We are a start-up that hires out hosts for exhibitions, museums and receptions. We need a child-height guide robot on wheels, with a domed head, two arms with hands and a screen in its chest.

1. Volume: ten a year. The first two must be with visitors four months after the order, and we expect to change the outside after what they teach us.
2. Price: no more than 12,500 USD each at that volume.
3. Size: up to 1.45 m tall. It passes a doorway 800 mm clear and turns on the spot in a 1.2 m corridor.
4. Mass: up to 65 kg, the limit of our lifting trolley.
5. Floors: dry and indoors, with 1:12 ramps and 13 mm door thresholds that are bevelled above the first 6 mm. It keeps at least 0.5 m/s on the level.
6. It stops by itself before a stair's edge, from full speed.
7. It runs 3 hours on a charge from a 24 V supply, at 100 W on average, and recharges overnight.
8. Each hand reaches at least 0.55 m from the shoulder and holds 0.3 kg: leaflets, a key, a thin-handled bag. It wears ordinary adult gloves.
9. A handshake, 15 N at the palm in any direction, harms no drive.
10. Children will touch it. Gear teeth are covered, the gap where an arm enters the shoulder stays under 4 mm, and its widest edge bears a 100 N lean.
11. Staff stop it with one blow. Releasing the button restarts nothing, and no arm drops on anyone. One person can wheel it away with a dead battery.
12. Its camera follows a speaker at least 75 degrees to either side.
13. The chest takes our upright 9.7 inch touch screen: 180 x 230 x 24 mm, 1.25 kg, M4 holes on a 75 mm square.

**Design reasoning**

**What ten robots a year allow**

Ten a year, a shape that will change and 12,500 USD rule out metal moulds and costly joint modules. I size everything at 65 kg, the brief's limit.

| Choice | Taken | Turned down | Why it loses |
|---|---|---|---|
| Base | two driven wheels ahead, two castors behind | axle in the middle, a castor at each end | a castor on a threshold lifts the driven wheels unless they are sprung |
| Joints | brushed gearmotors, mostly with a spur stage | integrated servo modules | twelve at an assumed 700 USD take 8,400 of the budget |
| Arm frame | laser-cut plates | castings | every change needs a new pattern |
| Torso | vacuum-formed halves | injection moulding | a mould for a piece some 720 mm wide, for ten sets |
| Hand | one motor, tendons | a motor for each digit | four more motors and channels a hand |
| Battery | two sealed lead-acid blocks | lithium pack | costs more and gives up low ballast |
| Gaze | camera turns inside a still dome | turning dome | a moving rim that fingers can reach |

**Ramps, thresholds and stairs**

On a 1:12 ramp, 638 N x 0.083 x 0.1 m = 5.3 N m, or 2.7 a wheel. Each wheel motor gives 5 N m and its spring brake holds 4. At 60 rpm the 200 mm wheels run at 0.63 m/s.

The castors are harder. With half the weight on them, the 6 mm edge asks 319 N x 0.54 = 172 N of push from 100 mm wheels. Both motors give 200 N at their 10 N m peak.

The wheels overhang their outer bearing by 46.5 mm. A shock of three times the wheel's load, 480 N, gives 22 N m and 67 MPa in the 15 mm journal, so C45 steel, which yields at some 305 MPa in this size, is ample even if the bearing's shoulder triples the stress. The base plate is 6 mm steel, because it carries these overhung wheels and keeps weight low.

Under the skirt, one infrared sensor in each tyre's track sees the floor 236 mm ahead of its contact point. At 65 kg, the motors stop the robot in 128 mm and the spring brakes in 160. An assumed 0.1 s delay adds 63 mm, so 223 mm at worst. The wheel driver therefore caps the speed at 0.55 m/s, which brings this down to 123 + 55 = 178 mm.

The axle stands 160 mm ahead of the body's axis. Further forward, the tyres' front corners would stick out more; they already lie some 50 mm outside the skirt's circle. Four ball rollers, 16 mm off the floor, catch a tilt.

**Six axes an arm**

Offering a leaflet palm up, waving and pointing take shoulder pitch and roll, arm twist, elbow, forearm roll and wrist pitch. For a level arm I allow 2.0 kg at 0.15 m, 1.0 at 0.31, 0.4 at 0.49 and the 0.3 kg load at the fingertips, 0.634 m out: 9.8 N m at the shoulder.

| Axis | Needs, N m | Rated, N m | Drive |
|---|---|---|---|
| Shoulder pitch | 9.8 | 14 | 4 N m x 4 |
| Shoulder roll | 9.2 | 12 | 3.8 x 3.5 |
| Arm twist | 2.8 | 3 | 3, direct |
| Elbow | 2.8 | 5 | 3 x 2 |
| Forearm roll | 0.8 | 3 | 3, direct |
| Wrist pitch | 1.1 | 1.5 | 0.8 x 2 |

The twist has least to spare. A handshake adds 15 N x 0.297 m = 4.5 N m to the empty forearm's 1.7, so a slip coupling set to 6 N m gives way there. The wrist sees 2.7 N m against a peak of 3.

At shoulder and elbow, the pinion's hub runs in a bridge bearing, which takes much of the tooth force off the gearhead. Each shoulder's pitch shaft runs in two bearings about 51 mm apart, one in the torso's side plate and one in an outrigger.

Each upper arm enters its cap through an arch. A drum on the arm's cover fills that arch from 0 to 70 degrees with a 0.8 mm gap.

**A hand inside a glove**

One 0.8 N m motor turns a spool. At 8 mm from its axis, up to 100 N is shared by four fingers; a smaller drum pulls the thumb. Shock cords open the digits. Their drums grow toward the fingertip, so a finger closes from its knuckle. The spool's far end runs in a bearing, so the tendons' pull does not overhang the gearhead.

**Pieces and how they are made**

| Pieces | Material | Process | What it asks |
|---|---|---|---|
| Torso, base covers, collar, neck, chest | ABS, 3 mm | vacuum forming, routing | torso parted at its sides, so that each half draws |
| Dome | acrylic, 3 mm | forming over a polished tool | one draw |
| Arm covers, palms, finger links | PA12 | powder printing | no tool |
| Base plate | S235, zinc plated | laser, drilling | flat |
| Decks, ribs, arm plates | 6061-T6 | laser, drilling | flat, joined by edge screws |
| Bearing blocks, axle hangers | 6061-T6 | milling | a block's two seats in one bore |
| Posts, upper-arm tubes | 6063-T6 | sawn extrusion | stock sections |
| Axles, shoulder shafts, hubs | C45 | turning | bearing shoulders |
| Gears | 42CrMo4 | hobbing | hubs clear of the teeth |

Wheels, castors, motors, batteries, computer, sensors and gloves are bought.

**Stopping, power and looms**

Two 12 V, 22 Ah batteries hold 528 Wh when emptied slowly. Over three hours, lead-acid gives only about four fifths of that, some 422 Wh, and 338 once aged to four fifths; three hours at 100 W take 300. Blocks of 17 Ah in the same case size would give 326 Wh when new, but only 261 when aged. The stop button drops a contactor, and only a separate reset button picks it up. Spring brakes then hold the wheels and each arm's shoulder pitch, shoulder roll, twist and elbow. Two twist-lock knobs at the back release the wheel brakes by cable.

A 9 mm loom leaves each shoulder and hangs in bows past twist and elbow. Its holes in side plate and outrigger have slits, so it is laid in with its plugs on.

**Building and opening it**

Drives, castors and batteries go on the base plate, then the base covers and wheels. The torso frame follows with shoulder drives, ribs, screen and boards, then the top deck and front shell. Each arm is built on the bench and bolted to its shoulder flange. The head comes next. The rear shell and then the two skirt hatches go on last, once the looms are plugged in, and come off first for service.

**Check against the brief**

1. Four months: not shown; suppliers' lead times and both builds are to be scheduled. Nothing waits for a metal mould, and printed or laser-cut pieces change with their drawing.
2. Price: not costed; quotes must bring it under 12,500 USD before release. Brushed gearmotors, lead-acid batteries, formed shells and cut plates serve it.
3. Size: met. 1,296 mm tall, of 1,450; 718 mm wide with the arms drawn in, for a doorway of 800; the turn sweeps 2 x (359 + 160) = 1,038 mm, of 1,200.
4. Mass: to be weighed. The pieces add up to some 62 kg, which leaves about 3 under the limit.
5. Floors: speed met, 0.55 m/s as capped for point 6, where 0.5 is asked; ramp met by the sums. The rollers clear a threshold by 3 mm; climbing it is to be tested.
6. Stairs: met by the sums at the capped 0.55 m/s, where 178 mm leaves 58 ahead and 38 in reverse. From 0.63 m/s the sensors would see only 216 mm of the 223 needed in reverse, and the 13 mm left ahead on the spring brakes would be too thin. The delay, reversing and slanting edges are to be tested.
7. Running time: met by the sums, and to be tested; aged batteries still give 528 x 0.8 x 0.8 = 338 Wh for the 300 needed. Overnight charging: to be tested. A 4 A charger for 24 V lead-acid goes with each robot; it stays under the socket's 5 A and returns 22 Ah in about 6 hours, before the final taper.
8. Reach: met, 634 mm for 550. Load: met at every joint by the estimated masses; the twist's 2.8 of 3 N m is close, so the lower arm is to be weighed. Grip: to be tested. Gloves: the palm is 206 mm round, near a size 8 hand's 203; pulling one on is to be tried.
9. Handshake: met by the sums at five axes: 16 N m at the shoulder against peaks of 24 and more, 6.2 at the elbow against 10, 1.9 at the forearm roll against 6, and the wrist's above. The twist's coupling slips only at its motor's 6 N m peak, so it must be set lower by its scatter. Only the twist can slip, so harder knocks are to be tested.
10. Shoulder gap: met round the arm's drum, 0.8 mm; missed underneath and toward the torso, where the cap is open by 19 mm or more round the joint's plates. Gear teeth: missed at the shoulder, where the roll wheel's rim shows 12 mm below the back of the cap and lies open toward the torso. The cap needs a floor and, as it slides on from outside, a separate inner wall to take in the wheel; the drum must run on round the arm's inner side, or a raised arm leaves its hanging place open. Gaps under 4 mm at every angle, with room for the leads, are to be worked out. The model below has none of this yet, which holds up its release. Lean: to be tested; ribs carry the rim beside the side seams, but not at front and back.
11. Stop and reset: met, by contactor and reset button. Wheeling away: the knobs free the brakes, but the push that turns both gearheads backwards is to be measured. Arms: open. Four axes are braked, by torques still to be specified; forearm roll and wrist are not, so a hand may sag until their motors get brakes too.
12. Gaze: met. The camera pans 90 degrees each way, and the hood's front edge lies level with the pan axis, which leaves 15 degrees of clear view beyond a speaker at 75. As the camera stands 50 mm right of the middle, an edge 23 mm further forward would hide the view there past about 75 degrees, or 70 when it looks up at an adult.
13. Screen: met. Its 180 x 230 x 24 mm and 1.25 kg hang on four M4 screws, 75 mm apart, in a 3 mm plate.

One more weak spot sets the front roller's place. A push at the collar of about 12% of the robot's weight is estimated to start tipping it forward, because the axle is no further ahead. The roller stands 140 mm ahead of the axle, where a ramp's foot rises 12 mm, under its 16, and it meets the floor after 7 degrees of tilt. With the weight an estimated 0.5 m up, it then takes a push of about 19% to carry the robot over; a roller 70 mm ahead would touch only after 16 degrees, where 6% is enough. A tongue of the base plate carries it through a slot in the cover, open below so that the cover still lifts off. The robot's whole weight on the roller, 638 N, puts 34 N m and 114 MPa in the tongue, but the ball castor is rated for only 50 kg, some 490 N; one rated above 638 N must replace it, and the shock of a shove is to be tested. Stopped 58 mm short of a stair, the robot has this roller over the drop, where it catches nothing. Before release, the sensors must look at least 178 + 140 = 318 mm ahead, and as far behind the castors. Whether 19%, some 120 N, is enough among visitors is to be asked of the buyer.

Two other limits touch no point of the brief. The arms cannot hang straight: the fingertips would reach 308 mm above the floor, below the skirt's top face, so the motion program must keep the elbows bent. And the hand suits leaflets and thin handles, not a drinks can.

design.py (build123d, millimetres) builds the pieces and their assembly, and ends with product, the parts list, where each made piece names the folder of its shop programs. Its other words: bodies: what moves as one, the first standing still; joins: how the copies of a body hold; joints: a tree, each at 0 in the pose drawn; stops: copies that meet at the end of a range; couples: gears, screws, belts and cables; rolls: how it runs on the floor; cables: drawn only; order: each copy with the way it comes from, and how far; show: about six seconds of the product at work; along: threaded on before the wire is fixed; slings: cloth or cord fast to two bodies; yearly: how many are made in a year; spec: the ratings, loads, sizes and flows of such a product; drives: what moves each axis; tools: tool points with their payload. Part 1 of 6:

FILE: design.py
"""Dome-headed guide robot: two drive wheels, two six-axis arms with tendon hands, a camera head and a chest screen."""

import math
from collections import defaultdict, namedtuple
from contextlib import contextmanager
from functools import cache

from build123d import *


# ---------------------------------------------------------------- standard parts
PITCH = {2: 0.4, 2.5: 0.45, 3: 0.5, 4: 0.7, 5: 0.8, 6: 1.0, 8: 1.25}
CLEARANCE = {2: 2.4, 2.5: 2.9, 3: 3.4, 4: 4.5, 5: 5.5, 6: 6.6, 8: 9}
CAP_HEAD = {2: (3.8, 1.5), 3: (5.5, 2.5), 4: (7, 3), 5: (8.5, 4), 6: (10, 5), 8: (13, 6)}  # ISO 4762: head, key
BUTTON_HEAD = {2.5: (4.7, 1.3, 1.5), 3: (5.7, 1.65, 2), 4: (7.6, 2.2, 2.5)}  # ISO 7380: head, height, key
SUNK_HEAD, SUNK_DEEPER = 6.72, 0.3  # ISO 10642 M3, and how far it lies under the face
TAPPING_D, TAPPING_L, TAPPING_PILOT = 2.9, 9.5, 2.2
LOCK_NUT = {6: (10, 5.2, 7), 8: (13, 6.8, 9.2)}  # ISO 7040: across flats, thread, overall
STANDOFF_THREAD = 8
DRILL_POINT = 118
LEAD_IN = 0.4  # chamfer on shaft ends, spigots and seats
SLIP = 0.02  # off a shaft that slides into a reamed hub
PRESS, PLASTIC_PRESS = 0.02, 0.08  # off the hole for a pin
RING_PRESS, SEAT_PRESS, SEAT_LEAD_IN = 0.005, 0.01, 0.3  # bearings sit on k5 journals; the thin ones, with C3 play, in K7 seats, those of axles and shoulders in M7
END_FLOAT = 0.1  # at each shoulder of a shaft between two plates

Race = namedtuple("Race", "bore outside width flange flange_t")
AXLE_BEARING = Race(15, 35, 11, 0, 0)  # 6202
PITCH_BEARING = Race(25, 37, 7, 40, 1.5)  # F6805
HINGE_BEARING = Race(10, 19, 5, 21, 1)  # F6800
ROLL_BEARING = Race(15, 28, 7, 30.5, 1.5)  # F6902
PINION_BEARING = Race(12, 21, 5, 23, 1.1)  # F6801
WRIST_BEARING = Race(6, 13, 3.5, 15, 1)  # F686

Clip = namedtuple("Clip", "groove t slot band lug hole gap")  # DIN 471
PITCH_CLIP, ROLL_CLIP = Clip(23.9, 1.2, 1.3, 3, 4.4, 2, 4.2), Clip(14.3, 1, 1.1, 2.2, 3.6, 1.7, 3.3)
SHIM = (25.1, 30, 0.5)  # behind the shoulder's circlip; it is chosen to take up the plates' tolerance
SPRING_PIN_WALL = {4: 0.8, 5: 1, 6: 1.2}  # ISO 8752

# Planetary gearmotors, 24 V, with a Hall encoder on the tail; the face is z = 0 and the shaft points to +z.
Motor = namedtuple("Motor", "d length gearhead shaft reach pilot pilot_h circle screws thread deep")
WHEEL_MOTOR = Motor(42, 153, 50, 8, 25, 25, 2.5, 35, 4, 4, 8)  # with spring brake
PITCH_MOTOR = Motor(42, 150, 56, 8, 25, 25, 2.5, 35, 4, 4, 8)  # with spring brake
ROLL_MOTOR = Motor(36, 82, 34, 8, 22, 22, 2, 28, 4, 3, 6)  # with spring brake
ARM_MOTOR = Motor(32, 66, 30, 6, 26, 16, 2, 26, 4, 3, 6)
BRAKED_MOTOR = ARM_MOTOR._replace(length=82)  # with spring brake
HAND_MOTOR = Motor(22, 54, 24, 4, 16, 10, 1.5, 17, 2, 2.5, 6)
SHAFT_FLAT = {4: 1.5, 5: 2, 6: 2.5, 8: 3}  # from the axis, by the shaft's diameter
PILOT_PLAY = 0.2
MOTOR_SOCKET = (4, 11, 5)  # keyed, in the rim of the encoder's cap: deep, wide, long

Sensor = namedtuple("Sensor", "bore d height ears")  # hollow-shaft potentiometers
SMALL_POT, TWIST_POT, LARGE_POT = Sensor(6, 17, 5, 13), Sensor(10, 20, 5, 13), Sensor(25, 38, 7, 24)
POT_EAR, POT_COLLAR = 1.5, (33, 6)  # the large one's hub ends in a collar with a set screw: across, long
POT_SCREW_Z = LARGE_POT.height + 0.2 + POT_COLLAR[1] / 2

# Spur gears, 20 degrees; teeth from z = 0 to face, the hub above them.
Gear = namedtuple("Gear", "module teeth face bore hub hub_h fixing boss stop", defaults=(0, None))
STOP_OVERRUN, STOP_PLAY, GEAR_BOSS = 4, 1, 12.5  # degrees past each end of the range; across the slot; a wheel's boss stops on its bearing's inner ring
Stop = namedtuple("Stop", "d length r overrun", defaults=(STOP_OVERRUN,))  # a dowel in the wheel's back, on its +x side; it runs in a slot of the plate behind
PINION_BOSS = 1.5  # behind a bridged pinion; the end of the shaft's flat stops it before the bearing can leave its bridge
SHOULDER_PINION = Gear(1, 18, 8, 8, PINION_BEARING.bore, 7, 0, PINION_BOSS)  # fixing: set screw or cross pin, 0 where a bearing holds it
PITCH_GEAR = Gear(1, 72, 8, 25, 36, 9, 5, 0, Stop(5, 16, 26))
ROLL_GEAR = Gear(1, 63, 8, 10, 20, 7, 4, 3, Stop(5, 14, 20, 1))  # its stop keeps the elbow off the torso and the cover's drum off the motor
ROLL_STOP = -90  # with the arm hanging, the wheel's stop pin stands above the axis, square to its cross pin
ELBOW_PINION = Gear(1, 21, 8, 6, PINION_BEARING.bore, 7, 0, PINION_BOSS)
ELBOW_GEAR = Gear(1, 42, 8, 10, 20, 7, 4, 3, Stop(4, 14, 14.5))
WRIST_PINION = Gear(0.8, 18, 5, 4, 12, 6, 3)
WRIST_GEAR = Gear(0.8, 36, 5, 6, 0, 0, 3, 0, Stop(3, 10, 10.5))
BRIDGED_PINIONS = (SHOULDER_PINION, ELBOW_PINION)
PINIONS = (*BRIDGED_PINIONS, WRIST_PINION)  # driven by the shaft's flat; the bridge's bearing, or at the wrist a set screw, keeps them in place
BRIDGE_SPAN, BRIDGE_R, BRIDGE_END, BRIDGE_CLEAR = 40, 13.5, 5, 2  # a pinion's hub runs in a bridge, which takes two thirds of the teeth's force off the gearhead
PINION_PRESS, PINION_SHOULDER = 0.01, (14, BRIDGE_CLEAR - PINION_BEARING.flange_t)  # that bearing also holds the pinion in place, by an m5 journal and a shoulder: across, high
PRESSURE_ANGLE, BACKLASH = 20, 0.08
GEAR_GAP = 2  # between a plate and its gears, over the motor's screw heads


def centres(wheel, pinion):
    return wheel.module * (wheel.teeth + pinion.teeth) / 2


# ---------------------------------------------------------------- base
WHEEL_D, WHEEL_W, RIM_D, TREAD_BLOCKS = 200, 50, 120, 36
TRACK, AXLE_Y = 592, -160
AXLE_Z = WHEEL_D / 2
CASTOR_H, CASTOR_D, CASTOR_W, CASTOR_TRAIL = 128, 100, 32, 38
CASTOR_PLATE, CASTOR_BOLTS, CASTOR_AT = (100, 85, 3), (80, 60), (95, 128)
DECK_T, PLATE_T, SHEET_T = 6, 5, 3
BASE_Z = CASTOR_H + DECK_T  # top of the base plate
BASE_R, BASE_WING = 247.9, (258.3, -205, -85)  # half width, front and rear of the wheel wings
AXLE_DROP = CASTOR_H - AXLE_Z
HANGER_W, HANGER_FOOT, HANGER_BOLTS, HANGER_T, HANGER_LIP = 60, 24, 44, 14, 30
DRIVE_X, HANGER_X = 156, (209, 258)  # motor face; far faces of the two bearing blocks
COUPLING_D, COUPLING_L, COUPLING_HUB, COUPLING_X = 38, 40, 15, 167  # Oldham coupling
AXLE_X, AXLE_BODY, HUB_X, HUB_BORE, AXLE_END, WHEEL_SPACER_D = COUPLING_X + COUPLING_L - COUPLING_HUB, 18, 268, 14, 312, 21
KEY_W, KEY_DEPTH, KEY_RISE, HUB_L = 5, 3, 2.3, 45  # DIN 6885 A: wide, deep in the shaft, deep in the hub
KEYS = {"Coupling key": (12, AXLE_X + 8, AXLE_BEARING.bore), "Wheel key": (25, HUB_X + 18, HUB_BORE)}  # long, middle, shaft
END_WASHER = (6.4, 17, 3)  # DIN 7349 M6
# A knob at the back of the base pulls each wheel brake's release lever by a cable and locks with a quarter turn, so that the robot is wheeled without power
RELEASE_X, RELEASE_LUG_X, RELEASE_ARM, RELEASE_PULL, RELEASE_STUD, STIRRUP = 35, 58, 45, 9, 4, (45, 49, 8)  # the lever's stirrup: inside, outside, wide
RELEASE_AZIMUTH, RELEASE_Z, RELEASE_THREAD, RELEASE_SLEEVE, RELEASE_STEM = 172, 114, 12, 30, 6
BATTERY, BATTERY_Y, BATTERY_GAP, BATTERY_PLAY = (77, 181, 167), -10, 0.2, 4  # 12 V 22 Ah; cases are sold up to 2 over size
TRAY, TIE_X, TIE_L, BATTERY_BAR = (200, 203), 89, 200, (200, 30)
POST, POST_X, POST_Y = 20, 116, (-105, 65)
WAIST_Z, TOP_DECK_Z = 640, 984  # undersides
POST_L = WAIST_Z - BASE_Z
# Anti-tip rollers pass over a 13 mm threshold and the foot of a 1:12 ramp, and meet the floor before a tilt reaches the point of balance.
ROLLERS, ROLLER_LIFT, LEG_D = {0: 300, -117: 230, 117: 230, 180: 230}, 16, 30  # degrees from straight ahead: radius
ROLLER_TONGUE, TONGUE_SLOT = (50, 20), (66, 2)  # of the base plate, for the front roller: wide, past its middle; the slot in the cover: wide, above the plate
BALL_CASTOR_BALL = 15  # ball diameter
BALL_CASTOR_CUP = 24  # cup diameter, for the hole
BALL_CASTOR_UP = 12  # cup's height into the hole
BALL_CASTOR_OUT = 9.5  # from the seat to the ball's lowest point
BALL_CASTOR_RIM = 31  # rim or flange diameter
BALL_CASTOR_T = 2  # rim thickness
BALL_CASTOR_LIP = 4.4  # from the seat to the cup's lower edge
BALL_CASTOR_SCREWS = 0  # screw holes, 0 for press-in
BALL_CASTOR_PCD = 0  # circle of the screw holes
BALL_CASTOR_HOLE = 0  # screw hole
LEG_L = CASTOR_H - ROLLER_LIFT - BALL_CASTOR_OUT

# ---------------------------------------------------------------- shells
WALL = 3
GLUE = 0.2
TORSO_R, TORSO_TOP = 180, 1005
# Outline of skirt and torso from the underside up: radius, height
TORSO_OUTLINE = [(247, 258, 0), (247, 267, 4), (348, 304, 12), (361, 342, 14), (320, 379, 25), (200, 440, 45), (TORSO_R, 600, 400), (TORSO_R, TORSO_TOP, 0)]
SEAM = 0.25  # each half stops this short of the parting
CHEST_TOP_W, CHEST_FOOT_W, CHEST_FOOT_Z, CHEST_CORNER, CHEST_FLARE, CHEST_LAP, CHEST_BACK, CHEST_EDGE = 288, 262, 598, 30, 20, 12, -62, 7
SCREEN_AT, SCREEN_LEAN = (0, -143, 848), 3
RECESS, LEDGE_SLOPE, BROW_SLOPE, CHEEK_SLOPE, RECESS_BLEND = (168, 236), 10, 45, 40, 5
WINDOW, WINDOW_CORNER = (152, 212), 4
SCREEN, SCREEN_VESA = (180, 230, 24), 75  # 9.7 inch panel, VESA 75
GLASS, GLASS_RISE = (148, 197), 5  # its active area; a strip of the frame shows at the window's foot
HATCH_X, HATCH_W, HATCH_R, HATCH_GAP, HATCH_CORNER, HATCH_EDGE = 250, 230, 312, 0.6, 6, 1.5
LUG_AZIMUTH, LUG_SPAN, LUG_W, LUG_T, LUG_SCREW_R = 14, (228, 292), 24, 8, 280
SHELL_SCREWS = {"front": (-82, 82), "rear": (-112, 112, -150, 150)}  # degrees from straight ahead
CONTROL_WINDOW, CONTROL_Z = (116, 56), 935
REAR_VENTS, REAR_VENT, REAR_VENT_Z, REAR_VENT_PITCH = 6, (110, 6), 700, 16
COVER_Z, COLUMN_R = (30, 310), (260, 236)
FENDER_X, FENDER_Y, FENDER_TOP, FENDER_NOSE, FENDER_EDGE, FENDER_DRAFT = 267, (-250, -70), 192, 85, 10, 3
FENDER_TAPER = 12  # behind the wheels it runs into the column
AXLE_SLOT, COVER_SEAM_Y, COVER_SCREW_Y, COVER_SCREWS = 24, 30, -110, (-140, -105, -90, 90, 105, 140)
SONAR_NUT = (24, 4, 0.4, 0.1)  # across flats, high, standing off the hollow wall of the column and of the skirt
SONAR_D, SONAR_Z = 18, 228
SONARS = {0: 7, 180: 7, -20: 2, 20: 2, -90: 6, 90: 6, -150: 3, 150: 3}  # degrees from straight ahead: channel; the front three cover the skirt's width
# Drop sensors under the skirt see the floor ahead of each tyre in its track, outside of it, and behind the castors
TRACK_SENSORS = (-37, 37)
DROP_SENSORS, DROP_SENSOR_R = {"front": (-68, *TRACK_SENSORS, 68), "rear": (-135, 135)}, 325
# The two in the tyres' tracks lean outward between wedge rings, and look further ahead than the robot needs to stop from full speed
WEDGE_ANGLE, WEDGE_D, WEDGE_H, WEDGE_BORE = 10, 26, 3.5, 18.5  # high on the ring's axis; the bore runs on through the skirt
RIB_AZIMUTH, RIB_BOLTS_R, RIB_SCREWS_R = 5, (122, 158), (278, 330)  # a rib on each side of both seams
RIB_INSIDE = [(262, TORSO_OUTLINE[0][1], 0), (262, 338, 20), (166, 412, 50), (134, 590, 60), (112, 625, 10), (112, WAIST_Z + 1, 0)]

# ---------------------------------------------------------------- head: heights count along its tilted axis
HEAD_AT, HEAD_TILT = (0, -24, 1128), 11
COLLAR_OUTLINE = [(200, -12, 0), (198.7, 11, 9), (154, 65, 0)]
COLLAR_HOLE = 165.5
COLLAR_SCREWS = (-165, -130, -95, 95, 130, 165)
VENT_AZIMUTH, VENT_H, VENT, VENT_PITCH = 49, 25, (56, 2.6), 9
DOME_R, DOME_H, DOME_FOOT = 172, -4, 37
NECK_R, NECK_HOLE, NECK_SPACER, NECK_SCREW_R, NECK_EDGE = 196, 150, 15.5, 162, 8
NECK_Z = TOP_DECK_Z + DECK_T + NECK_SPACER
HEAD_DECK_R, HEAD_DECK_H = 195.8, 1.5  # underside
HEAD_BRACKET_X, HEAD_BRACKET_W = 85, 180
LINER_T, LINER_R, LINER_POST = 2, 156, 40
LINER_BEAD = (149, 5, 2)  # round the rim: radius, radius of its hollow, high
LINER_H = HEAD_DECK_H + PLATE_T + LINER_POST
MOUND_Y, MOUND_BASE, MOUND_RISE, LINER_OPENING = -45, 98, 38, (-18, 98, 120)  # opening: front, rear, radius
LINER_SCREWS = [(-128, -50), (128, -50), (0, 130)]
HOOD_Y, HOOD_FOOT = 38, 56  # its front edge lies level with the pan axis, out of the camera's view
PAN_AT, TILT_H = (-50, 38), 84
STEPPER, STEPPER_BOLTS, STEPPER_PILOT, STEPPER_SHAFT, STEPPER_ENCODER = (42, 48), 31, 22, (5, 24), (36, 10)  # NEMA 17
SERVO, SERVO_EARS, SERVO_OFFSET, SERVO_X = (23, 12, 26), 28, 5.5, 31
CAMERA_D, CAMERA_L = 32, 56
SPEAKER_R, SPEAKER_HOLE, SPEAKER_BOLTS, MIC_D, MIC_H, MIC_AT = 146, 37, 33, 9.7, 4.5, (139, -121)

# ---------------------------------------------------------------- torso frame and electrics
DECK_R, DECK_FRONT_R, DECK_STEP_Y, TOP_DECK_FRONT = TORSO_R - WALL - 0.1, 171, -54, -124
SIDE_X, SIDE_REAR = 104, 95  # inner face and rear edge of the side plates
SIDE_BOLTS_Y, PANEL_BOLTS = (-70, 82), 200
PANEL_W, PANEL_SPAN = 226, 2 * SIDE_X + DECK_T
BOARD_T, BOARD_SPACER, WRIST_SPACER = 1.6, 6, 3
DRIVER_BOARD, POWER_BOARD, WRIST_BOARD, BOARD_MARGIN = (160, 84), (134, 76), (26, 24), 5
DRIVER_SOCKETS = [(x, y) for y in (35, -35) for x in (-54, -18, 18, 54)]  # channels 1 to 8
DRIVER_INLET, DRIVER_USB, DRIVER_SERVO, WRIST_SOCKETS = (0, 8), (76, 0), (-60, 0), ((0, -7), (0, 7))
POWER_SOCKETS = {"battery": (-34, 28), "contactor": (12, 28), "charge": (-44, 9), "key": (-8, -11), "converter": (-44, -11), "stop": (-32, -28), "coil": (-16, -28), "brakes": (-49, -28),
                 "reset": (0, -21), "hold": (0, -28), "wheels": (17, -20), "base": (31, -20), "left": (45, -20), "right": (59, -20)}
PLUG_H, USB_H = 9, 6  # where a lead leaves its plug, above the board
BASE_BOARD_X, ARM_BOARD_Z = 182, (715, 825)
CONTROL_PLATE, CONTROL_T, CONTROL_POST, CONTROL_BOLTS = (126, 76), 2, 60, (112, 64)
STOP_X, KEY_X, RESET_AT, CHARGE_AT, PANEL_HOLE, CHARGE_HOLE = -30, 36, (4, 13), (4, -13), 22.3, 12.2  # only flush parts lie under a palm that strikes the stop button
COMPUTER, CONVERTER, CONTACTOR, WHEEL_DRIVER, BATTERY_FUSE = (150, 110, 42), (60, 74, 32), (40, 46, 44), (74, 52, 20), (30, 22, 20)
CONVERTER_AT, CONTACTOR_AT, WHEEL_DRIVER_AT, COMPUTER_AT = (0, 175), (85, -165), (-85, -165), (0, -30)
UNIT_EAR, UNIT_EAR_T = 12, 2

# ---------------------------------------------------------------- arm: x outward, y rearward, z up the hanging arm
SHOULDER_X, SHOULDER_Z = 252, 942
UPPER_ARM, FOREARM = 240, 147  # shoulder to elbow, elbow to wrist pitch
# Pitch, roll, twist, elbow, forearm roll and wrist pitch as the robot stands, from the hanging arm.
POSE = {"left": (-12, 4, 15, 67, 0, 10), "right": (-14, 8, 20, 93, 0, -14)}
RANGES = ((-30, 120), (0, 70), (-60, 60), (0, 110), (-90, 90), (-45, 45))
OUTRIGGER_X, OUTRIGGER, OUTRIGGER_BOLTS, SPACER_D = 153, 82, 70, 10
LOOM_D, LOOM_HOLE, LOOM_NOTCH, LOOM_DROP = 9, 18, 12, (46, 33)  # below the shoulder axis in side plate and outrigger
BOSS_D, BOSS_END, BOSS_SCREW_R = 76, 200, 30
PITCH_SHAFT_X, PITCH_SHAFT_BORE, PITCH_SHAFT_NECK = 98, 14, 28
FLANGE_D, FLANGE_T, FLANGE_BOLTS, FLANGE_PILOT = 54, 7, (33, 24), 20
KEY_HOLE, KEY_NOTCH = 10, (8, 4)  # in the upper arm's tube, for the key of the lower and the upper flange screws
YOKE_X, YOKE_GAP, YOKE_Z, YOKE_BOLTS, YOKE_DOWELS = -42, 66, (-24, 21), 32, 18  # back of the yoke, room between the cheeks
HINGE_SHAFT, HINGE_PIN, DOWEL, DOWEL_DEPTH = 12, 6, (3, 12), 7
DOWEL_SLOT = 4  # a side plate takes its first dowel in a reamed hole, and its second in a slot so long
CAP_X, CAP_D, CAP_Z, CAP_CORNER, CAP_EDGE, PRINT_WALL = (-43, 36), 120, (-20, 75), 36, 15, 2.5
CAP_SCREWS = [(-2, 16), (-24, -14)]
# The arm rises into an arch in the cap's outer wall. A drum about the roll axis, on the arm's cover, fills the arch at every angle
ARCH_TOP, DRUM_R, DRUM_END, DRUM_GAP = 14, 37, 23, 0.8  # the drum ends so many degrees above the level, behind the arch's top
ROLL_MOTOR_ANGLE = 32  # inward of the upright, which leaves the drum room to turn into the cap
CAP_NOTCH = (-10, 26, 3)  # in the front wall's lower edge: place, wide, high
TUBE, TUBE_WALL, TUBE_TOP = (40, 50), 3, 9.5
SLEEVE, SLEEVE_Z, SLEEVE_WALL, SLEEVE_SCREWS = (46, 58), (-27, -183), 2, (-85, -125)
BLOCK, BLOCK_BOLTS, BLOCK_CORNERS = (43.8, 33.8, 18.5), 22, (36, 26)  # bearing block of the forearm roll
BLOCK_RECESS = (31, ROLL_BEARING.flange_t, 3.3)  # for the bearings' flanges: across, deep at the hub, deep at the motor
BLOCK_END = SHEET_T + BLOCK[2]  # from the motor's face
BLOCK_SCREW_Z = BLOCK_END - 5
# The twist's block is screwed against the tube's rear wall and stands clear of the other three, whatever their tolerance.
TWIST_BLOCK, TWIST_CORNER, TWIST_SCREWS_Z = (43, 33, 37.5), 2, (17, 26.5, 36)
TWIST_RECESS, TWIST_CHANNEL = (*BLOCK_RECESS[:2], 10), (8, 6)  # the angle sensor lies in the recess, its lead in the channel
TWIST_BACK, TWIST_END = TUBE_WALL - TUBE[1] / 2, SHEET_T + TWIST_BLOCK[2]
HUB_STEM, HUB_MOUTH, HUB_COLLAR, HUB_FLANGE, HUB_PILOT, HUB_BOLTS = 2.3, (6.5, 3), (18, 1), (32, 5), (10, 2.5), 24  # the stem: past its bearing
HUB_FACE, TWIST_FACE = (end + HUB_COLLAR[1] + HUB_FLANGE[1] for end in (BLOCK_END, TWIST_END))
STOP_R, STOP_PAST = 18, 14  # the hub's pins meet the block's 4 degrees past the range
FORK_GAP, FORK_TOP, FORK_Y, FORK_BOLTS_Y, FORK_DOWELS_Y, FORK_END, CHEEK_END = 74, 54, (-26, 34), (-18, 26), (-6, 14), 21, 18
TWIST_Z = FORK_TOP + TWIST_FACE - UPPER_ARM  # the top of the plate on the twist's block
# The twist's motor stands on four spacers and drives through a slip coupling, which gives way at its peak torque; the angle is read beyond it
TWIST_SPACER, TWIST_STEM, TWIST_PIN, TWIST_PIN_Z = 38, 13, 4, -6  # the hub's stem above the plate; its cross pin, and that pin's place
TWIST_RISE = TWIST_SPACER + SHEET_T
LIMITER_Z, LIMITER = 6, [(26, 17), (30, 30), (20, 40)]  # from the motor's face; clamp hub, friction pack and pinned hub: across, end
LIMITER_SLIT, LIMITER_SCREW = 1.2, (8, 4, 11)  # where the clamp screw's head bears
ELBOW_MOTOR_ANGLE = 30  # behind the upper arm
ELBOW_CAP_SCREW_R, ELBOW_CAP_SCREWS = 30, (-37, 93)  # degrees rearward from the upper arm
OUTER_CAP, INNER_CAP = (112, 30), (100, 14)  # across, deep
CAP_CLIP_R, CAP_CLIP_TURN, TROUGH_CLIP, TROUGH_CLIP_TURN, CLIP_BOSS = 34, 25, (52, -96), 45, 8  # the loom's clips on the inner cap and on the trough's rim; their bosses' length
PLUG_NOTCH = (27, MOTOR_SOCKET[1] + 2)  # for the elbow motor's plug: from the motor's axis, wide
ELBOW_BLOCK, ELBOW_BLOCK_BOLTS = 20, 13
FOREARM_ROLL_Z, FOREARM_END, FOREARM_HALF = -78, 13.5, 17
# Forearm trough: place along the arm, half width, depth under the arm's axis, corner.
TROUGH = [(-20, 52, 46, 30), (-65, 56, 55, 30), (-120, 59, 59, 30), (-166, 59, 59, 30)]
TROUGH_RIM, TROUGH_RELIEF, TROUGH_SCREWS = -15, 58, [(-8, -68), (10, -68)]
WRIST_GAP, WRIST_T, WRIST_HALF, WRIST_FOOT, WRIST_BOLTS, WRIST_DOWELS, WRIST_SHAFT = 44, 4, 16, 15, 20, 8, 8  # the motor's socket stands clear of the inner plate
GUARD_PLAY, GUARD_WALL, GUARD_SEAT, GUARD_BOLTS = 0.7, 1.5, 6, (23, 31)  # round the wrist's gears; its screws: apart, above the axis
WRIST_TOP = FOREARM + FOREARM_ROLL_Z - HUB_FACE  # above the wrist pitch axis
HAND_GAP = WRIST_GAP + 2 * (WRIST_T + GEAR_GAP + WRIST_GEAR.face)
HAND_PLATE_Z, HAND_HALF, HAND_BOLTS, HAND_END, WRIST_GEAR_BOLTS = -31, 23, 32, 12, 16
HAND_SHOULDER = (HAND_HALF - 5, HAND_PLATE_Z + 8.5, 5)  # where the flank of the hand's side ends: centre, radius
WRIST_D, WRIST_L, WRIST_NOSE, WRIST_FLOOR, WRIST_CIRCLE = 44, 37, (35, 30), 3, 35
WRIST_END = WRIST_L + WRIST_NOSE[1]
WRIST_ROOM = (HAND_MOTOR.d + 1, WRIST_END - WRIST_FLOOR)
HAND_CLOCK = 160  # the palm looks up, with the thumb on its outer edge
PALM_Z = HAND_PLATE_Z - WRIST_L
# Palm, from the wrist: place, thumb side, little finger side, thickness.
PALM = [(0, -22, 22, 44), (-17, -28, 24, 43), (-37, -42, 33, 38), (-58, -46, 40, 30), (-82, -40, 41, 23)]
PALM_SCREW_Z, KNUCKLE = -12, 10
GLOVE_T, GLOVE_FOLD, CUFF = 1.2, 12.5, (22, 52)  # cuff: length, across its strap
THUMB_PAD = (12, 3)  # the guard along the thumb's back: wide, high
FINGER_D, FINGER_PIN, TONGUE, KNUCKLE_ROOM, FINGER_PLAY = 14, 3, 5.6, 9.4, 0.3
HEEL, HEEL_GAP = 7.5, 0.1  # past the pin, where a straight finger stops
HAND_PINS, PIN_KNURL = {"Finger pin": 12, "Guide pin": 28, "Knuckle pin": 70}, (3.3, 2.2, 16)  # the knurl: across, long, teeth
PHALANX = {"Long phalanx": 40, "Short phalanx": 25, "Fingertip": 22}
TENDON_D, ELASTIC_D, TENDON_R, TENDON_HOLE, STALL_D = 1, 1.5, 4.5, 2, 18
ELASTIC_DRUMS = {"Long phalanx": 3.4, "Short phalanx": 4.3, "Fingertip": 5.2}  # radii: the elastic's lever grows toward the tip, so a finger closes from its knuckle
SPOOL_D, SPOOL_L, SPOOL_Z, SPOOL_SCREW_Z = 20, 22, WRIST_FLOOR + 2, 5  # from the motor's face
SPOOL_GROOVE, SPOOL_DRUMS = 4, {"fingers": (15, 12), "thumb": (9.4, 17)}  # across and start
SPOOL_JOURNAL, SPOOL_WEB = 5, (18, 5)  # its far end runs in a bearing, in a web of the palm (wide, thick), which takes the tendons' pull off the gearhead
SPOOL_SHOULDER, SPOOL_FLOAT = (8, 0.5), 0.5  # that bearing is pressed up to a shoulder (across, high), and slides into the web with room under its flange
GUIDE_X = 13  # pins that turn the fingers' tendons toward the knuckles
# The thumb stands over the palm's edge and curls down outside the index's way, whichever joint leads; at the end of the grip its tip pinches, glove on glove, on the side of the index's knuckle.
THUMB_AT, THUMB_RISE, THUMB_SPLAY, THUMB_ROLL, THENAR = (-49, 38, -74), 30, 30, -22, (24, 44)  # the ball of the thumb: across, and behind the knuckle
THENAR_PAD_AT, THENAR_PAD_D = (-31, 13, -52), 26  # fills the fold between thumb and palm
THUMB_BEND, THUMB_KNOT = 20, 18  # behind the knuckle: its tendon's channel curves toward the spool, and its elastic is knotted
# Digits: place across the palm, links, curl of each joint.
LONG_FINGER, FINGER_CURL, THUMB_CURL = ("Long phalanx", "Short phalanx", "Fingertip"), 77, 75  # the grip ends with the little finger on the palm
Digit = namedtuple("Digit", "x links curl")
DIGITS = {
    "thumb": Digit(THUMB_AT[0], ("Long phalanx", "Fingertip"), THUMB_CURL),
    "index": Digit(-28.5, LONG_FINGER, FINGER_CURL),
    "middle": Digit(-9, LONG_FINGER, FINGER_CURL),
    "ring": Digit(10.5, LONG_FINGER, FINGER_CURL),
    "little": Digit(30, ("Short phalanx", "Short phalanx", "Fingertip"), FINGER_CURL),
}
# A tendon spans each joint as a chord between the mouths of its holes.
TENDON_MOUTH = math.sqrt(KNUCKLE_ROOM**2 - TENDON_R**2)
JOINT_PULL = 2 * (TENDON_MOUTH - KNUCKLE_ROOM * math.sin(math.acos(TENDON_R / KNUCKLE_ROOM) - math.radians(FINGER_CURL / 2)))
GRIP_TURN = round(math.degrees(len(LONG_FINGER) * JOINT_PULL / ((SPOOL_DRUMS["fingers"][0] + TENDON_D) / 2)))


# ================================================================ helpers
def sin(degrees):
    return math.sin(math.radians(degrees))


def cos(degrees):
    return math.cos(math.radians(degrees))


def tan(degrees):
    return math.tan(math.radians(degrees))


def at(origin=(0, 0, 0), z=(0, 0, 1), x=None):
    """A place with its z, and if given its x, along these ways."""
    return Plane(origin=origin, x_dir=x, z_dir=z).location


def spot(place, *point):
    return (place * Pos(*point)).position


def polar(r, degrees):
    return r * cos(degrees), r * sin(degrees)


def circle_of(d, count, start=0, centre=(0, 0)):
    return [(centre[0] + d / 2 * cos(start + 360 * k / count), centre[1] + d / 2 * sin(start + 360 * k / count)) for k in range(count)]


def grid(w, h, centre=(0, 0)):
    """The corners of a rectangle, or the ends of a line if one size is 0."""
    return sorted({(centre[0] + i * w / 2, centre[1] + j * h / 2) for i in (-1, 1) for j in (-1, 1)})


def outward(azimuth, r, z, slope=0):
    """A place on a round wall, so many degrees from straight ahead; its z is the wall's normal, raised by slope."""
    return Rot(0, 0, azimuth) * Pos(0, -r, z) * Rot(90 - slope, 0, 0)


# A hole starts at a face and runs along a way. kind: "clear", "sunk" (for a countersunk M3), "ream", "seat" (reamed, with a lead-in at both mouths), "dowel" (reamed to depth), "tap" (through) or "blind" (tapped to depth).
Bore = namedtuple("Bore", "at along d depth kind")


def through(t, points, d, kind="clear"):
    """Holes through a plate whose middle is z = 0."""
    return [Bore((x, y, t / 2), (0, 0, -1), d, t, kind) for x, y in points]


def for_screws(t, points, size):
    return through(t, points, CLEARANCE[size])


def in_edge(points, along, size, depth=None):
    """Blind tapped holes in a plate's edge."""
    return [Bore((x, y, 0), (*along, 0), size, depth or 2 * size + 1, "blind") for x, y in points]


def into(place, d, depth, kind="clear"):
    """A hole against the z of a place."""
    return Bore(tuple(place.position), tuple(-Plane(place).z_dir), d, depth, kind)


def core_depth(hole):
    """How deep the tap drill goes in a blind hole."""
    return hole.depth + 3 * PITCH[hole.d]


def drills(holes):
    """What these holes take out of a piece."""
    out = []
    for hole in holes:
        plane = Plane(hole.at, z_dir=hole.along)
        out.append(Solid.make_cylinder(hole.d / 2, hole.depth + (1 if hole.kind in ("blind", "dowel") else 1.01), plane.offset(-1)))
        if hole.kind == "dowel":
            out.append(Solid.make_cone(hole.d / 2, 0, hole.d / 2 / tan(DRILL_POINT / 2), plane.offset(hole.depth)))
        if hole.kind == "seat":
            for mouth in (plane, Plane(plane.offset(hole.depth).origin, z_dir=-plane.z_dir)):
                out.append(Solid.make_cone(hole.d / 2 + SEAT_LEAD_IN + 1, hole.d / 2 + SEAT_LEAD_IN - 1, 2, mouth.offset(-1)))
        if hole.kind == "sunk":
            mouth = SUNK_HEAD / 2 + SUNK_DEEPER
            out.append(Solid.make_cone(mouth + 1, 1, mouth, plane.offset(-1)))
        if hole.kind == "blind":
            r = (hole.d - PITCH[hole.d]) / 2
            out.append(Solid.make_cylinder(r, core_depth(hole), plane))
            out.append(Solid.make_cone(r, 0, r / tan(DRILL_POINT / 2), plane.offset(core_depth(hole))))
    return out


def d_bore(d, start, end):
    """The broached bore for a motor's flatted shaft."""
    flat = Pos(SHAFT_FLAT[d] + SLIP / 2, 0, start) * Solid.make_box(d, 2 * d, end - start, Plane((0, -d, 0)))
    return Solid.make_cylinder((d + SLIP) / 2, end - start, Plane((0, 0, start), (-1, 0, 0))).cut(flat)


def seat_d(race):
    return race.outside - (SEAT_PRESS if race in (AXLE_BEARING, PITCH_BEARING) else RING_PRESS)


def bearing_seat(t, race, centre=(0, 0)):
    return through(t, [centre], seat_d(race), "seat")


def journal(race):
    return race.bore + RING_PRESS


def motor_bolts(motor, centre=(0, 0)):
    return circle_of(motor.circle, motor.screws, 45 if motor.screws == 4 else 0, centre)


def motor_seat(t, motor, centre=(0, 0)):
    return through(t, [centre], motor.pilot + PILOT_PLAY) + for_screws(t, motor_bolts(motor, centre), motor.thread)


def belt_round(circles):
    """The face inside a taut line round circles (x, y, r), given anticlockwise."""
    runs = []
    for (x0, y0, r0), (x1, y1, r1) in zip(circles, circles[1:] + circles[:1]):
        normal = math.degrees(math.atan2(y1 - y0, x1 - x0) - math.acos((r0 - r1) / math.hypot(x1 - x0, y1 - y0)))
        runs.append((Vector(x0, y0) + polar(r0, normal), Vector(x1, y1) + polar(r1, normal), normal))
    edges = []
    for (a, b, n0), (c, _, n1), (x, y, r) in zip(runs, runs[1:] + runs[:1], circles[1:] + circles[:1]):
        edges.append(Edge.make_line(a, b))
        if (c - b).length > 1e-3:
            edges.append(Edge.make_three_point_arc(b, Vector(x, y) + polar(r, n0 + (n1 - n0) % 360 / 2), c))
    return Face(Wire(edges))


def blended(corners, plane=Plane.XY):
    """The face inside corners (x, y, blend radius)."""
    points, edges, ends = [Vector(x, y) for x, y, _ in corners], [], []
    for k, (p, (_, _, r)) in enumerate(zip(points, corners)):
        back, on = (points[k - 1] - p).normalized(), (points[(k + 1) % len(points)] - p).normalized()
        half = back.get_angle(on) / 2
        ends.append((p + back * (r / tan(half)), p + on * (r / tan(half))))
        if r:
            edges.append(Edge.make_three_point_arc(ends[-1][0], p + (back + on).normalized() * (r / sin(half) - r), ends[-1][1]))
    edges += [Edge.make_line(a[1], b[0]) for a, b in zip(ends, ends[1:] + ends[:1])]
    return plane * Face(Wire.combine(edges)[0])


def oblong(x0, x1, y0, y1, r=0):
    return blended([(x0, y0, r), (x1, y0, r), (x1, y1, r), (x0, y1, r)])


def centred(w, h, r=0, centre=(0, 0)):
    return oblong(centre[0] - w / 2, centre[0] + w / 2, centre[1] - h / 2, centre[1] + h / 2, r)


def inset_outline(outline, inset, low, high):
    """A rising outline (r, z, blend) moved inward and run on to the heights low and high, closed along the axis."""
    points = [Vector(r, z) for r, z, _ in outline]
    ways = [(b - a).normalized() for a, b in zip(points, points[1:])]
    normals = [Vector(-w.Y, w.X) for w in ways]
    ends = [p + n * inset + w * ((z - p.Y - n.Y * inset) / w.Y) for p, n, w, z in ((points[0], normals[0], ways[0], low), (points[-1], normals[-1], ways[-1], high))]
    corners = []
    for p, (_, _, r), a, b in zip(points[1:], outline[1:], normals, normals[1:]):
        q = p + (a + b) * (inset / (1 + a.dot(b)))
        corners.append((q.X, q.Y, r - math.copysign(inset, a.cross(b).Z)))
    return [(0, low, 0), (ends[0].X, low, 0), *corners, (ends[1].X, high, 0), (0, high, 0)]


def revolved(corners):
    return Solid.revolve(blended(corners, Plane.XZ), 360, Axis.Z)


def stepped(steps, start, lead_in=LEAD_IN):
    """Outline (r, z) of a turned piece from steps (diameter, end), with each outer corner chamfered; a slip fit runs into a press fit by a taper."""
    points, last, z = [], 0, start
    for (d, end), (following, _) in zip(steps, steps[1:] + [(0, 0)]):
        r = d / 2
        points += [(r - lead_in, z), (r, z + lead_in)] if d > last + 3 * lead_in else [(r, z + 1 if 0 < d - last < 2 * SLIP else z)]
        points += [(r, end - lead_in), (r - lead_in, end)] if d > following + 3 * lead_in else [(r, end)]
        last, z = d, end
    return points


def section(outline):
    """The half section inside an outline (r, z), to revolve about z."""
    return Plane.XZ * Face(Wire.make_polygon([(0, outline[0][1]), *outline, (0, outline[-1][1])]))


BOTTOM = (Align.CENTER, Align.CENTER, Align.MIN)
TOP = (Align.CENTER, Align.CENTER, Align.MAX)
HEAD = Pos(*HEAD_AT) * Rot(HEAD_TILT, 0, 0)
SCREEN_PLACE = Pos(*SCREEN_AT) * Rot(90 - SCREEN_LEAN, 0, 0)  # z out of the recess's floor
SCREEN_BACK = -WALL - 0.5 - SCREEN[2]


# ================================================================ formed shells
@cache
def torso_form(inset, low=TORSO_OUTLINE[0][1], high=TORSO_TOP):
    """Torso and skirt as one solid, so far inside the skin."""
    return revolved(inset_outline(TORSO_OUTLINE, inset, low, high))


SKIRT_SLOPE = math.degrees(math.atan2(TORSO_OUTLINE[5][1] - TORSO_OUTLINE[4][1], TORSO_OUTLINE[4][0] - TORSO_OUTLINE[5][0]))


def skirt_z(r):
    return TORSO_OUTLINE[4][1] + (TORSO_OUTLINE[4][0] - r) * tan(SKIRT_SLOPE)


def hatch_outline(grow=0.0):
    with BuildSketch() as outline:
        Circle(HATCH_R + grow)
        with Locations((HATCH_X - grow, 0)):
            Rectangle(HATCH_R, HATCH_W + 2 * grow, align=(Align.MIN, Align.CENTER), mode=Mode.INTERSECT)
        fillet(outline.vertices().filter_by(lambda v: abs(v.Y) > 1), HATCH_CORNER + grow)
    return outline.sketch.face()


def chest_outline():
    """The opening for the chest panel, in x and z; it runs out through the top edge."""
    top, foot = CHEST_TOP_W / 2, CHEST_FOOT_W / 2
    half = [(foot, CHEST_FOOT_Z, CHEST_CORNER), (top, TORSO_TOP - 3, CHEST_FLARE), (top + 2 * CHEST_FLARE, TORSO_TOP + 4, 0)]
    return blended(half + [(-x, z, r) for x, z, r in half[::-1]])


def rear_openings():
    """Control window and vents, in x and z."""
    with BuildSketch() as openings:
        with Locations((0, CONTROL_Z)):
            RectangleRounded(*CONTROL_WINDOW, 8)
        with Locations([(0, REAR_VENT_Z + k * REAR_VENT_PITCH) for k in range(REAR_VENTS)]):
            SlotOverall(*REAR_VENT)
    return openings.faces()


def boss_opening():
    """Round the shoulder's boss, with a notch under it for the loom."""
    with BuildSketch(Plane((0, 0, SHOULDER_Z), (0, 0, 1), (1, 0, 0))) as opening:
        Circle(BOSS_D / 2 + HATCH_GAP)
        with Locations((-BOSS_D / 2, 0)):
            SlotOverall(2 * LOOM_NOTCH, LOOM_D + 4)
        fillet(opening.vertices().filter_by(lambda v: abs(v.Y) > 1 and v.X > -BOSS_D / 2 - 1), 3)
    return opening.sketch.face()


def shell_screw_places(half):
    return [outward(a, TORSO_R, z + DECK_T / 2) for z in (WAIST_Z, TOP_DECK_Z) for a in SHELL_SCREWS[half]]


def torso_holes(half):
    return [into(place, CLEARANCE[4], WALL + 1) for place in shell_screw_places(half)]


UNDER_SLOPE = math.degrees(math.atan2(TORSO_OUTLINE[2][1] - TORSO_OUTLINE[1][1], TORSO_OUTLINE[2][0] - TORSO_OUTLINE[1][0]))
RIBS = {"front": (RIB_AZIMUTH - 90, 90 - RIB_AZIMUTH), "rear": (-RIB_AZIMUTH - 90, 90 + RIB_AZIMUTH)}


def under_skirt(azimuth, r):
    return outward(azimuth, r, TORSO_OUTLINE[1][1] + (r - TORSO_OUTLINE[1][0]) * tan(UNDER_SLOPE), UNDER_SLOPE - 90)


def rib_screw_places(half):
    return [under_skirt(a, r) for a in RIBS[half] for r in RIB_SCREWS_R]


def drop_sensor_seat(azimuth):
    """The place of a sensor's head, and how far behind it the nut bears."""
    lean, wedge = (WEDGE_ANGLE, WEDGE_H) if azimuth in TRACK_SENSORS else (0, 0)
    return under_skirt(azimuth, DROP_SENSOR_R) * Rot(-lean, 0, 0) * Pos(0, 0, wedge), (WALL + SONAR_NUT[3]) / cos(lean) + 2 * wedge


def drop_sensor_hole(azimuth):
    head, grip = drop_sensor_seat(azimuth)
    return into(head, WEDGE_BORE if azimuth in TRACK_SENSORS else SONAR_D, round(grip) + 2)


def skirt_holes(half):
    return [into(p, CLEARANCE[4], WALL + 1) for p in rib_screw_places(half)] + [drop_sensor_hole(a) for a in DROP_SENSORS[half]]


def torso_half(half):
    way = -1 if half == "front" else 1
    with BuildPart() as shell:
        add(torso_form(0))
        add(torso_form(WALL, TORSO_OUTLINE[0][1] - 1, TORSO_TOP + 1), mode=Mode.SUBTRACT)
        split(bisect_by=Plane((0, way * SEAM, 0), z_dir=(0, way, 0)))
        extrude([Plane.XZ * f for f in ([chest_outline()] if half == "front" else rear_openings())], amount=TORSO_R + 20, dir=(0, way, 0), mode=Mode.SUBTRACT)
        extrude(boss_opening(), amount=TORSO_R + 20, both=True, mode=Mode.SUBTRACT)
        extrude([Pos(0, 0, skirt_z(HATCH_R) - 15) * Rot(0, 0, a) * hatch_outline(HATCH_GAP) for a in (0, 180)], amount=70, dir=(0, 0, 1), mode=Mode.SUBTRACT)
        add(drills(torso_holes(half) + skirt_holes(half)), mode=Mode.SUBTRACT)
    return shell.part


def make_front_shell():
    return torso_half("front")


def make_rear_shell():
    return torso_half("rear")


def make_sensor_wedge():
    # A drop sensor's head or nut bears on z = 0, and the slanted face lies on the skirt
    with BuildPart() as wedge:
        with BuildSketch():
            Circle(WEDGE_D / 2)
            Circle(WEDGE_BORE / 2, mode=Mode.SUBTRACT)
        extrude(amount=-2 * WEDGE_H)
        split(bisect_by=Plane(Pos(0, 0, -WEDGE_H) * Rot(WEDGE_ANGLE, 0, 0)))
    return wedge.part


def skirt_cone(inset, foot=HATCH_R + 20, top=LUG_SPAN[0] - 10):
    """The skirt's upper face as a plain cone, so far under the skin."""
    drop = inset / cos(SKIRT_SLOPE)
    return revolved([(0, skirt_z(foot) - drop, 0), (foot, skirt_z(foot) - drop, 0), (top, skirt_z(top) - drop, 0), (0, skirt_z(top) - drop, 0)])


HATCH_SCREW = outward(90, LUG_SCREW_R, skirt_z(LUG_SCREW_R), 90 - SKIRT_SLOPE)
HATCH_HOLES = [into(Rot(0, 0, a) * HATCH_SCREW, CLEARANCE[3], WALL + 1) for a in (-LUG_AZIMUTH, LUG_AZIMUTH)]


def make_hatch():
    with BuildPart() as hatch:
        extrude(Pos(0, 0, skirt_z(HATCH_R) - HATCH_EDGE) * hatch_outline(), amount=70, dir=(0, 0, 1))
        add(skirt_cone(0), mode=Mode.INTERSECT)
        add(skirt_cone(WALL), mode=Mode.SUBTRACT)
        add(drills(HATCH_HOLES), mode=Mode.SUBTRACT)
    return hatch.part


def make_hatch_lug():
    # Bonded under the skirt; takes a hatch screw
    with BuildPart() as lug:
        with Locations((sum(LUG_SPAN) / 2, 0, skirt_z(LUG_SCREW_R))):
            Box(LUG_SPAN[1] - LUG_SPAN[0], LUG_W, 100)
        add(skirt_cone(WALL + GLUE / 2), mode=Mode.INTERSECT)
        add(skirt_cone(WALL + LUG_T), mode=Mode.SUBTRACT)
        add(drills([into(HATCH_SCREW, TAPPING_PILOT, WALL + LUG_T + 1)]), mode=Mode.SUBTRACT)
    return lug.part

def chest_form(inset):
    """The chest with its screen recess as a solid, so far behind the panel's face; it is grown from a sharp core, which rounds the recess's rim."""
    core, low = CHEST_EDGE, CHEST_FOOT_Z - 40

    def trough(width, slopes, plane, reach=70):
        a, b = (side * (width / 2 + core * tan(45 - slope / 2)) for side, slope in zip((-1, 1), slopes))
        corners = [(a, 0, RECESS_BLEND + core), (b, 0, RECESS_BLEND + core), (b + reach * tan(slopes[1]), reach, 0), (a - reach * tan(slopes[0]), reach, 0)]
        return Solid.extrude(blended(corners, plane.offset(-250)), plane.z_dir * 500)

    recess = trough(RECESS[1], (LEDGE_SLOPE, BROW_SLOPE), Plane.YZ) & trough(RECESS[0], (CHEEK_SLOPE, CHEEK_SLOPE), Plane.XZ)
    with BuildPart() as chest:
        with Locations((0, -TORSO_R, low)):
            Box(3 * TORSO_R, 2 * TORSO_R, TORSO_TOP + 45 - low, align=BOTTOM)
        add(torso_form(WALL + GLUE + core, TORSO_OUTLINE[0][1], TORSO_TOP + 50), mode=Mode.INTERSECT)
        add(SCREEN_PLACE * Pos(0, 0, -core) * recess, mode=Mode.SUBTRACT)
        offset(amount=core - inset)
    return chest.part


CHEST_SPAN = (CHEST_FOOT_Z - CHEST_LAP, TORSO_TOP)


def screen_window():
    return SCREEN_PLACE * centred(*WINDOW, WINDOW_CORNER)


def make_chest_panel():
    with BuildPart() as panel:
        add(chest_form(0))
        add(chest_form(WALL), mode=Mode.SUBTRACT)
        with Locations((0, CHEST_BACK, CHEST_SPAN[0])):
            Box(3 * TORSO_R, TORSO_R, CHEST_SPAN[1] - CHEST_SPAN[0], align=(Align.CENTER, Align.MAX, Align.MIN), mode=Mode.INTERSECT)
        extrude(screen_window(), amount=WALL + 1, dir=(0, 1, 0), both=True, mode=Mode.SUBTRACT)
    return panel.part


COLUMN_SLOPE = math.degrees(math.atan2(COLUMN_R[0] - COLUMN_R[1], COVER_Z[1] - COVER_Z[0]))


def column_r(z):
    return COLUMN_R[0] - (z - COVER_Z[0]) * tan(COLUMN_SLOPE)


def fender_x(z):
    return FENDER_X - (z - COVER_Z[0]) * tan(FENDER_DRAFT)


def base_form(inset, low, high):
    """The base's column and fender as one solid, so far inside the skin."""
    top, lean = FENDER_TOP - inset, lambda z: (z - COVER_Z[0]) * tan(FENDER_DRAFT) + inset
    with BuildPart() as base:
        extrude(blended([(FENDER_Y[0] + lean(low), low, 0), (0, low, 0), (0, top, 0), (FENDER_Y[0] + lean(top), top, FENDER_NOSE - inset)], Plane.YZ), amount=FENDER_X + 10, both=True)
        for side in (-1, 1):
            for taper in (0, FENDER_TAPER):
                split(bisect_by=Plane((side * FENDER_X, FENDER_Y[1], COVER_Z[0]), z_dir=(-side, -tan(taper), -tan(FENDER_DRAFT))).offset(inset))
        fillet(base.edges().filter_by(lambda e: abs(e.center().X) > 1 and e.center().Z > low + 1 and (e.center().Z > top - 1 or e.center().Y < AXLE_Y)), FENDER_EDGE - inset)
        with Locations((0, 0, low)):
            Cone(column_r(low) - inset, column_r(high) - inset, high - low, align=BOTTOM, rotation=(0, 0, 90))
    return base.part


COVER_SCREW_Z = BASE_Z - DECK_T / 2


def cover_screw(azimuth, wall_at, slope):
    z = COVER_SCREW_Z + 8 * tan(slope)  # so that the sloping thread keeps to the plate's middle
    return outward(azimuth, wall_at(z), z, slope)


COVER_SCREW_PLACES = [Pos(0, COVER_SCREW_Y, 0) * cover_screw(a, fender_x, FENDER_DRAFT) for a in (-90, 90)] + [cover_screw(a, column_r, COLUMN_SLOPE) for a in COVER_SCREWS]
SONAR_PLACES = [outward(a, column_r(SONAR_Z), SONAR_Z, COLUMN_SLOPE) for a in SONARS]
RELEASE_PLACES = [outward(a, column_r(RELEASE_Z), RELEASE_Z, COLUMN_SLOPE) for a in (RELEASE_AZIMUTH, -RELEASE_AZIMUTH)]


def on_cover(half, places):
    return [place for place in places if (place.position.Y < COVER_SEAM_Y) == (half == "front")]


def base_cover_holes(half):
    return ([into(p, CLEARANCE[4], WALL + 1) for p in on_cover(half, COVER_SCREW_PLACES)] + [into(p, SONAR_D, WALL + 2) for p in on_cover(half, SONAR_PLACES)]
            + [into(p, RELEASE_THREAD, WALL + 2) for p in on_cover(half, RELEASE_PLACES)])


def axle_slot():
    return Plane.YZ * oblong(AXLE_Y - AXLE_SLOT / 2, AXLE_Y + AXLE_SLOT / 2, 0, AXLE_Z + AXLE_SLOT / 2, 8)


def base_cover(half):
    # Parted behind the wheels, so that it comes off with the frame standing
    way = -1 if half == "front" else 1
    with BuildPart() as cover:
        add(base_form(0, *COVER_Z))
        add(base_form(WALL, COVER_Z[0] - 1, COVER_Z[1] + 1), mode=Mode.SUBTRACT)
        extrude(axle_slot(), amount=FENDER_X + 10, both=True, mode=Mode.SUBTRACT)
        extrude(Plane.XZ * oblong(-TONGUE_SLOT[0] / 2, TONGUE_SLOT[0] / 2, 0, BASE_Z + TONGUE_SLOT[1], 3), amount=COLUMN_R[0] + 10, dir=(0, -1, 0), mode=Mode.SUBTRACT)  # for the front roller's tongue
        add(drills(base_cover_holes(half)), mode=Mode.SUBTRACT)
        split(bisect_by=Plane((0, COVER_SEAM_Y + way * SEAM, 0), z_dir=(0, way, 0)))
    return cover.part


def make_front_base_cover():
    return base_cover("front")


def make_rear_base_cover():
    return base_cover("rear")


def neck_form(inset, past=0.0):
    """The neck as a solid: level where it meets the torso, tilted where it enters the collar."""
    rise, thinner = Vector(HEAD_AT) - Vector(0, 0, NECK_Z), inset / cos(HEAD_TILT)
    share = past / rise.length
    foot = Wire.make_circle(TORSO_R - thinner, Plane.XY.offset(NECK_Z))
    rim = Wire.make_circle(NECK_R - thinner + (NECK_R - TORSO_R) * share, Plane(Pos(rise * share) * HEAD * Rot(HEAD_TILT * share, 0, 0)))
    with BuildPart() as neck:
        add(Solid.make_loft([foot, rim], ruled=True))
        if inset:
            split(bisect_by=Plane.XY.offset(NECK_Z + inset))
        fillet(neck.faces().sort_by(Axis.Z)[0].edges(), NECK_EDGE - inset)
    return neck.part


NECK_SCREWS = circle_of(2 * NECK_SCREW_R, 4, -20)[:2] + circle_of(2 * NECK_SCREW_R, 4, 110)[:2]
NECK_HOLES = [Bore((x, y, NECK_Z), (0, 0, 1), CLEARANCE[4], WALL + 1, "clear") for x, y in NECK_SCREWS]


def make_neck_band():
    with BuildPart() as neck:
        add(neck_form(0))
        add(neck_form(WALL, 1), mode=Mode.SUBTRACT)
        with Locations((0, 0, NECK_Z)):
            Cylinder(NECK_HOLE, 3 * WALL, mode=Mode.SUBTRACT)
        add(drills(NECK_HOLES), mode=Mode.SUBTRACT)
    return neck.part


def collar_form(inset, low=COLLAR_OUTLINE[0][1], high=COLLAR_OUTLINE[-1][1]):
    return revolved(inset_outline(COLLAR_OUTLINE, inset, low, high))


def collar_r(h):
    (r0, h0, _), (r1, h1, _) = COLLAR_OUTLINE[:2] if h < COLLAR_OUTLINE[1][1] else COLLAR_OUTLINE[1:]
    return r0 + (r1 - r0) * (h - h0) / (h1 - h0)


COLLAR_SLOPE = math.degrees(math.atan2(COLLAR_OUTLINE[1][0] - COLLAR_OUTLINE[2][0], COLLAR_OUTLINE[2][1] - COLLAR_OUTLINE[1][1]))
COLLAR_DRAFT = math.degrees(math.atan2(COLLAR_OUTLINE[0][0] - COLLAR_OUTLINE[1][0], COLLAR_OUTLINE[1][1] - COLLAR_OUTLINE[0][1]))
VENT_PLACES = [outward(a, collar_r(VENT_H), VENT_H, COLLAR_SLOPE) for a in (-VENT_AZIMUTH, VENT_AZIMUTH)]
COLLAR_SCREW_H = HEAD_DECK_H + PLATE_T / 2
COLLAR_SCREW_PLACES = [outward(a, collar_r(COLLAR_SCREW_H), COLLAR_SCREW_H, COLLAR_DRAFT) for a in COLLAR_SCREWS]
COLLAR_HOLES = [into(p, CLEARANCE[3], WALL + 1, "sunk") for p in COLLAR_SCREW_PLACES]


def vent_slots():
    with BuildSketch() as slots:
        with GridLocations(0, VENT_PITCH, 1, 3):
            SlotOverall(*VENT)
    return slots.faces()


def make_collar():
    bore, mouth = CLEARANCE[3] / 2, SUNK_HEAD / 2 + SUNK_DEEPER
    countersink = Solid.revolve(section([(bore, -WALL - 1), (bore, bore - mouth), (mouth + 1, 1)]), 360, Axis.Z)
    with BuildPart() as collar:
        add(collar_form(0))
        add(collar_form(WALL, COLLAR_OUTLINE[0][1] - 1, COLLAR_OUTLINE[-1][1] + 1), mode=Mode.SUBTRACT)
        Cylinder(COLLAR_HOLE, 200, mode=Mode.SUBTRACT)
        extrude([place * slot for place in VENT_PLACES for slot in vent_slots()], amount=3 * WALL, both=True, mode=Mode.SUBTRACT)
        with Locations([place * Rot(0, 0, 45) for place in COLLAR_SCREW_PLACES]):
            add(countersink, mode=Mode.SUBTRACT)
    return collar.part


def dome_form(inset, low):
    """The dome with the cone that lies under the collar, as a solid."""
    cone = lambda h: collar_r(h) - (WALL + GLUE + inset) / cos(COLLAR_SLOPE)
    r = DOME_R - inset
    rise = COLLAR_SLOPE - math.degrees(math.acos(((cone(VENT_H) + (VENT_H - DOME_H) * tan(COLLAR_SLOPE)) * cos(COLLAR_SLOPE)) / r))
    on_ball = lambda a: (r * cos(a), DOME_H + r * sin(a))
    with BuildPart() as dome:
        with BuildSketch(Plane.XZ):
            with BuildLine():
                Polyline(on_ball(90), (0, low), (cone(low), low), on_ball(rise))
                ThreePointArc(on_ball(rise), on_ball(60), on_ball(90))
            make_face()
        revolve(axis=Axis.Z)
    return dome.part


def make_dome():
    with BuildPart() as dome:
        add(dome_form(0, DOME_FOOT))
        add(dome_form(WALL, DOME_FOOT - 1), mode=Mode.SUBTRACT)
    return dome.part


HOOD_R = DOME_R - WALL - GLUE


def make_hood():
    with BuildPart() as hood:
        with Locations((0, 0, DOME_H)):
            Sphere(HOOD_R, rotation=(0, 0, -90))
            Sphere(HOOD_R - LINER_T, rotation=(0, 0, -90), mode=Mode.SUBTRACT)
        with Locations((0, HOOD_Y, HOOD_FOOT)):
            Box(3 * DOME_R, DOME_R, DOME_R, align=(Align.CENTER, Align.MIN, Align.MIN), mode=Mode.INTERSECT)
    return hood.part


MOUND_R = (MOUND_BASE**2 + MOUND_RISE**2) / (2 * MOUND_RISE)
MOUND_CENTRE = (0, MOUND_Y, LINER_T + MOUND_RISE - MOUND_R)
BEAD_CENTRE = (0, 0, LINER_BEAD[2] - LINER_BEAD[1])
LINER_HOLES = [Bore((x, y, LINER_T), (0, 0, -1), CLEARANCE[3], LINER_T, "clear") for x, y in LINER_SCREWS]


def liner_opening():
    front, rear, r = LINER_OPENING
    with BuildSketch() as opening:
        Circle(r)
        with Locations((0, (front + rear) / 2)):
            Rectangle(3 * r, rear - front, mode=Mode.INTERSECT)
        fillet(opening.vertices().filter_by(lambda v: abs(v.Y) > 1), 12)
    return opening.sketch.face()
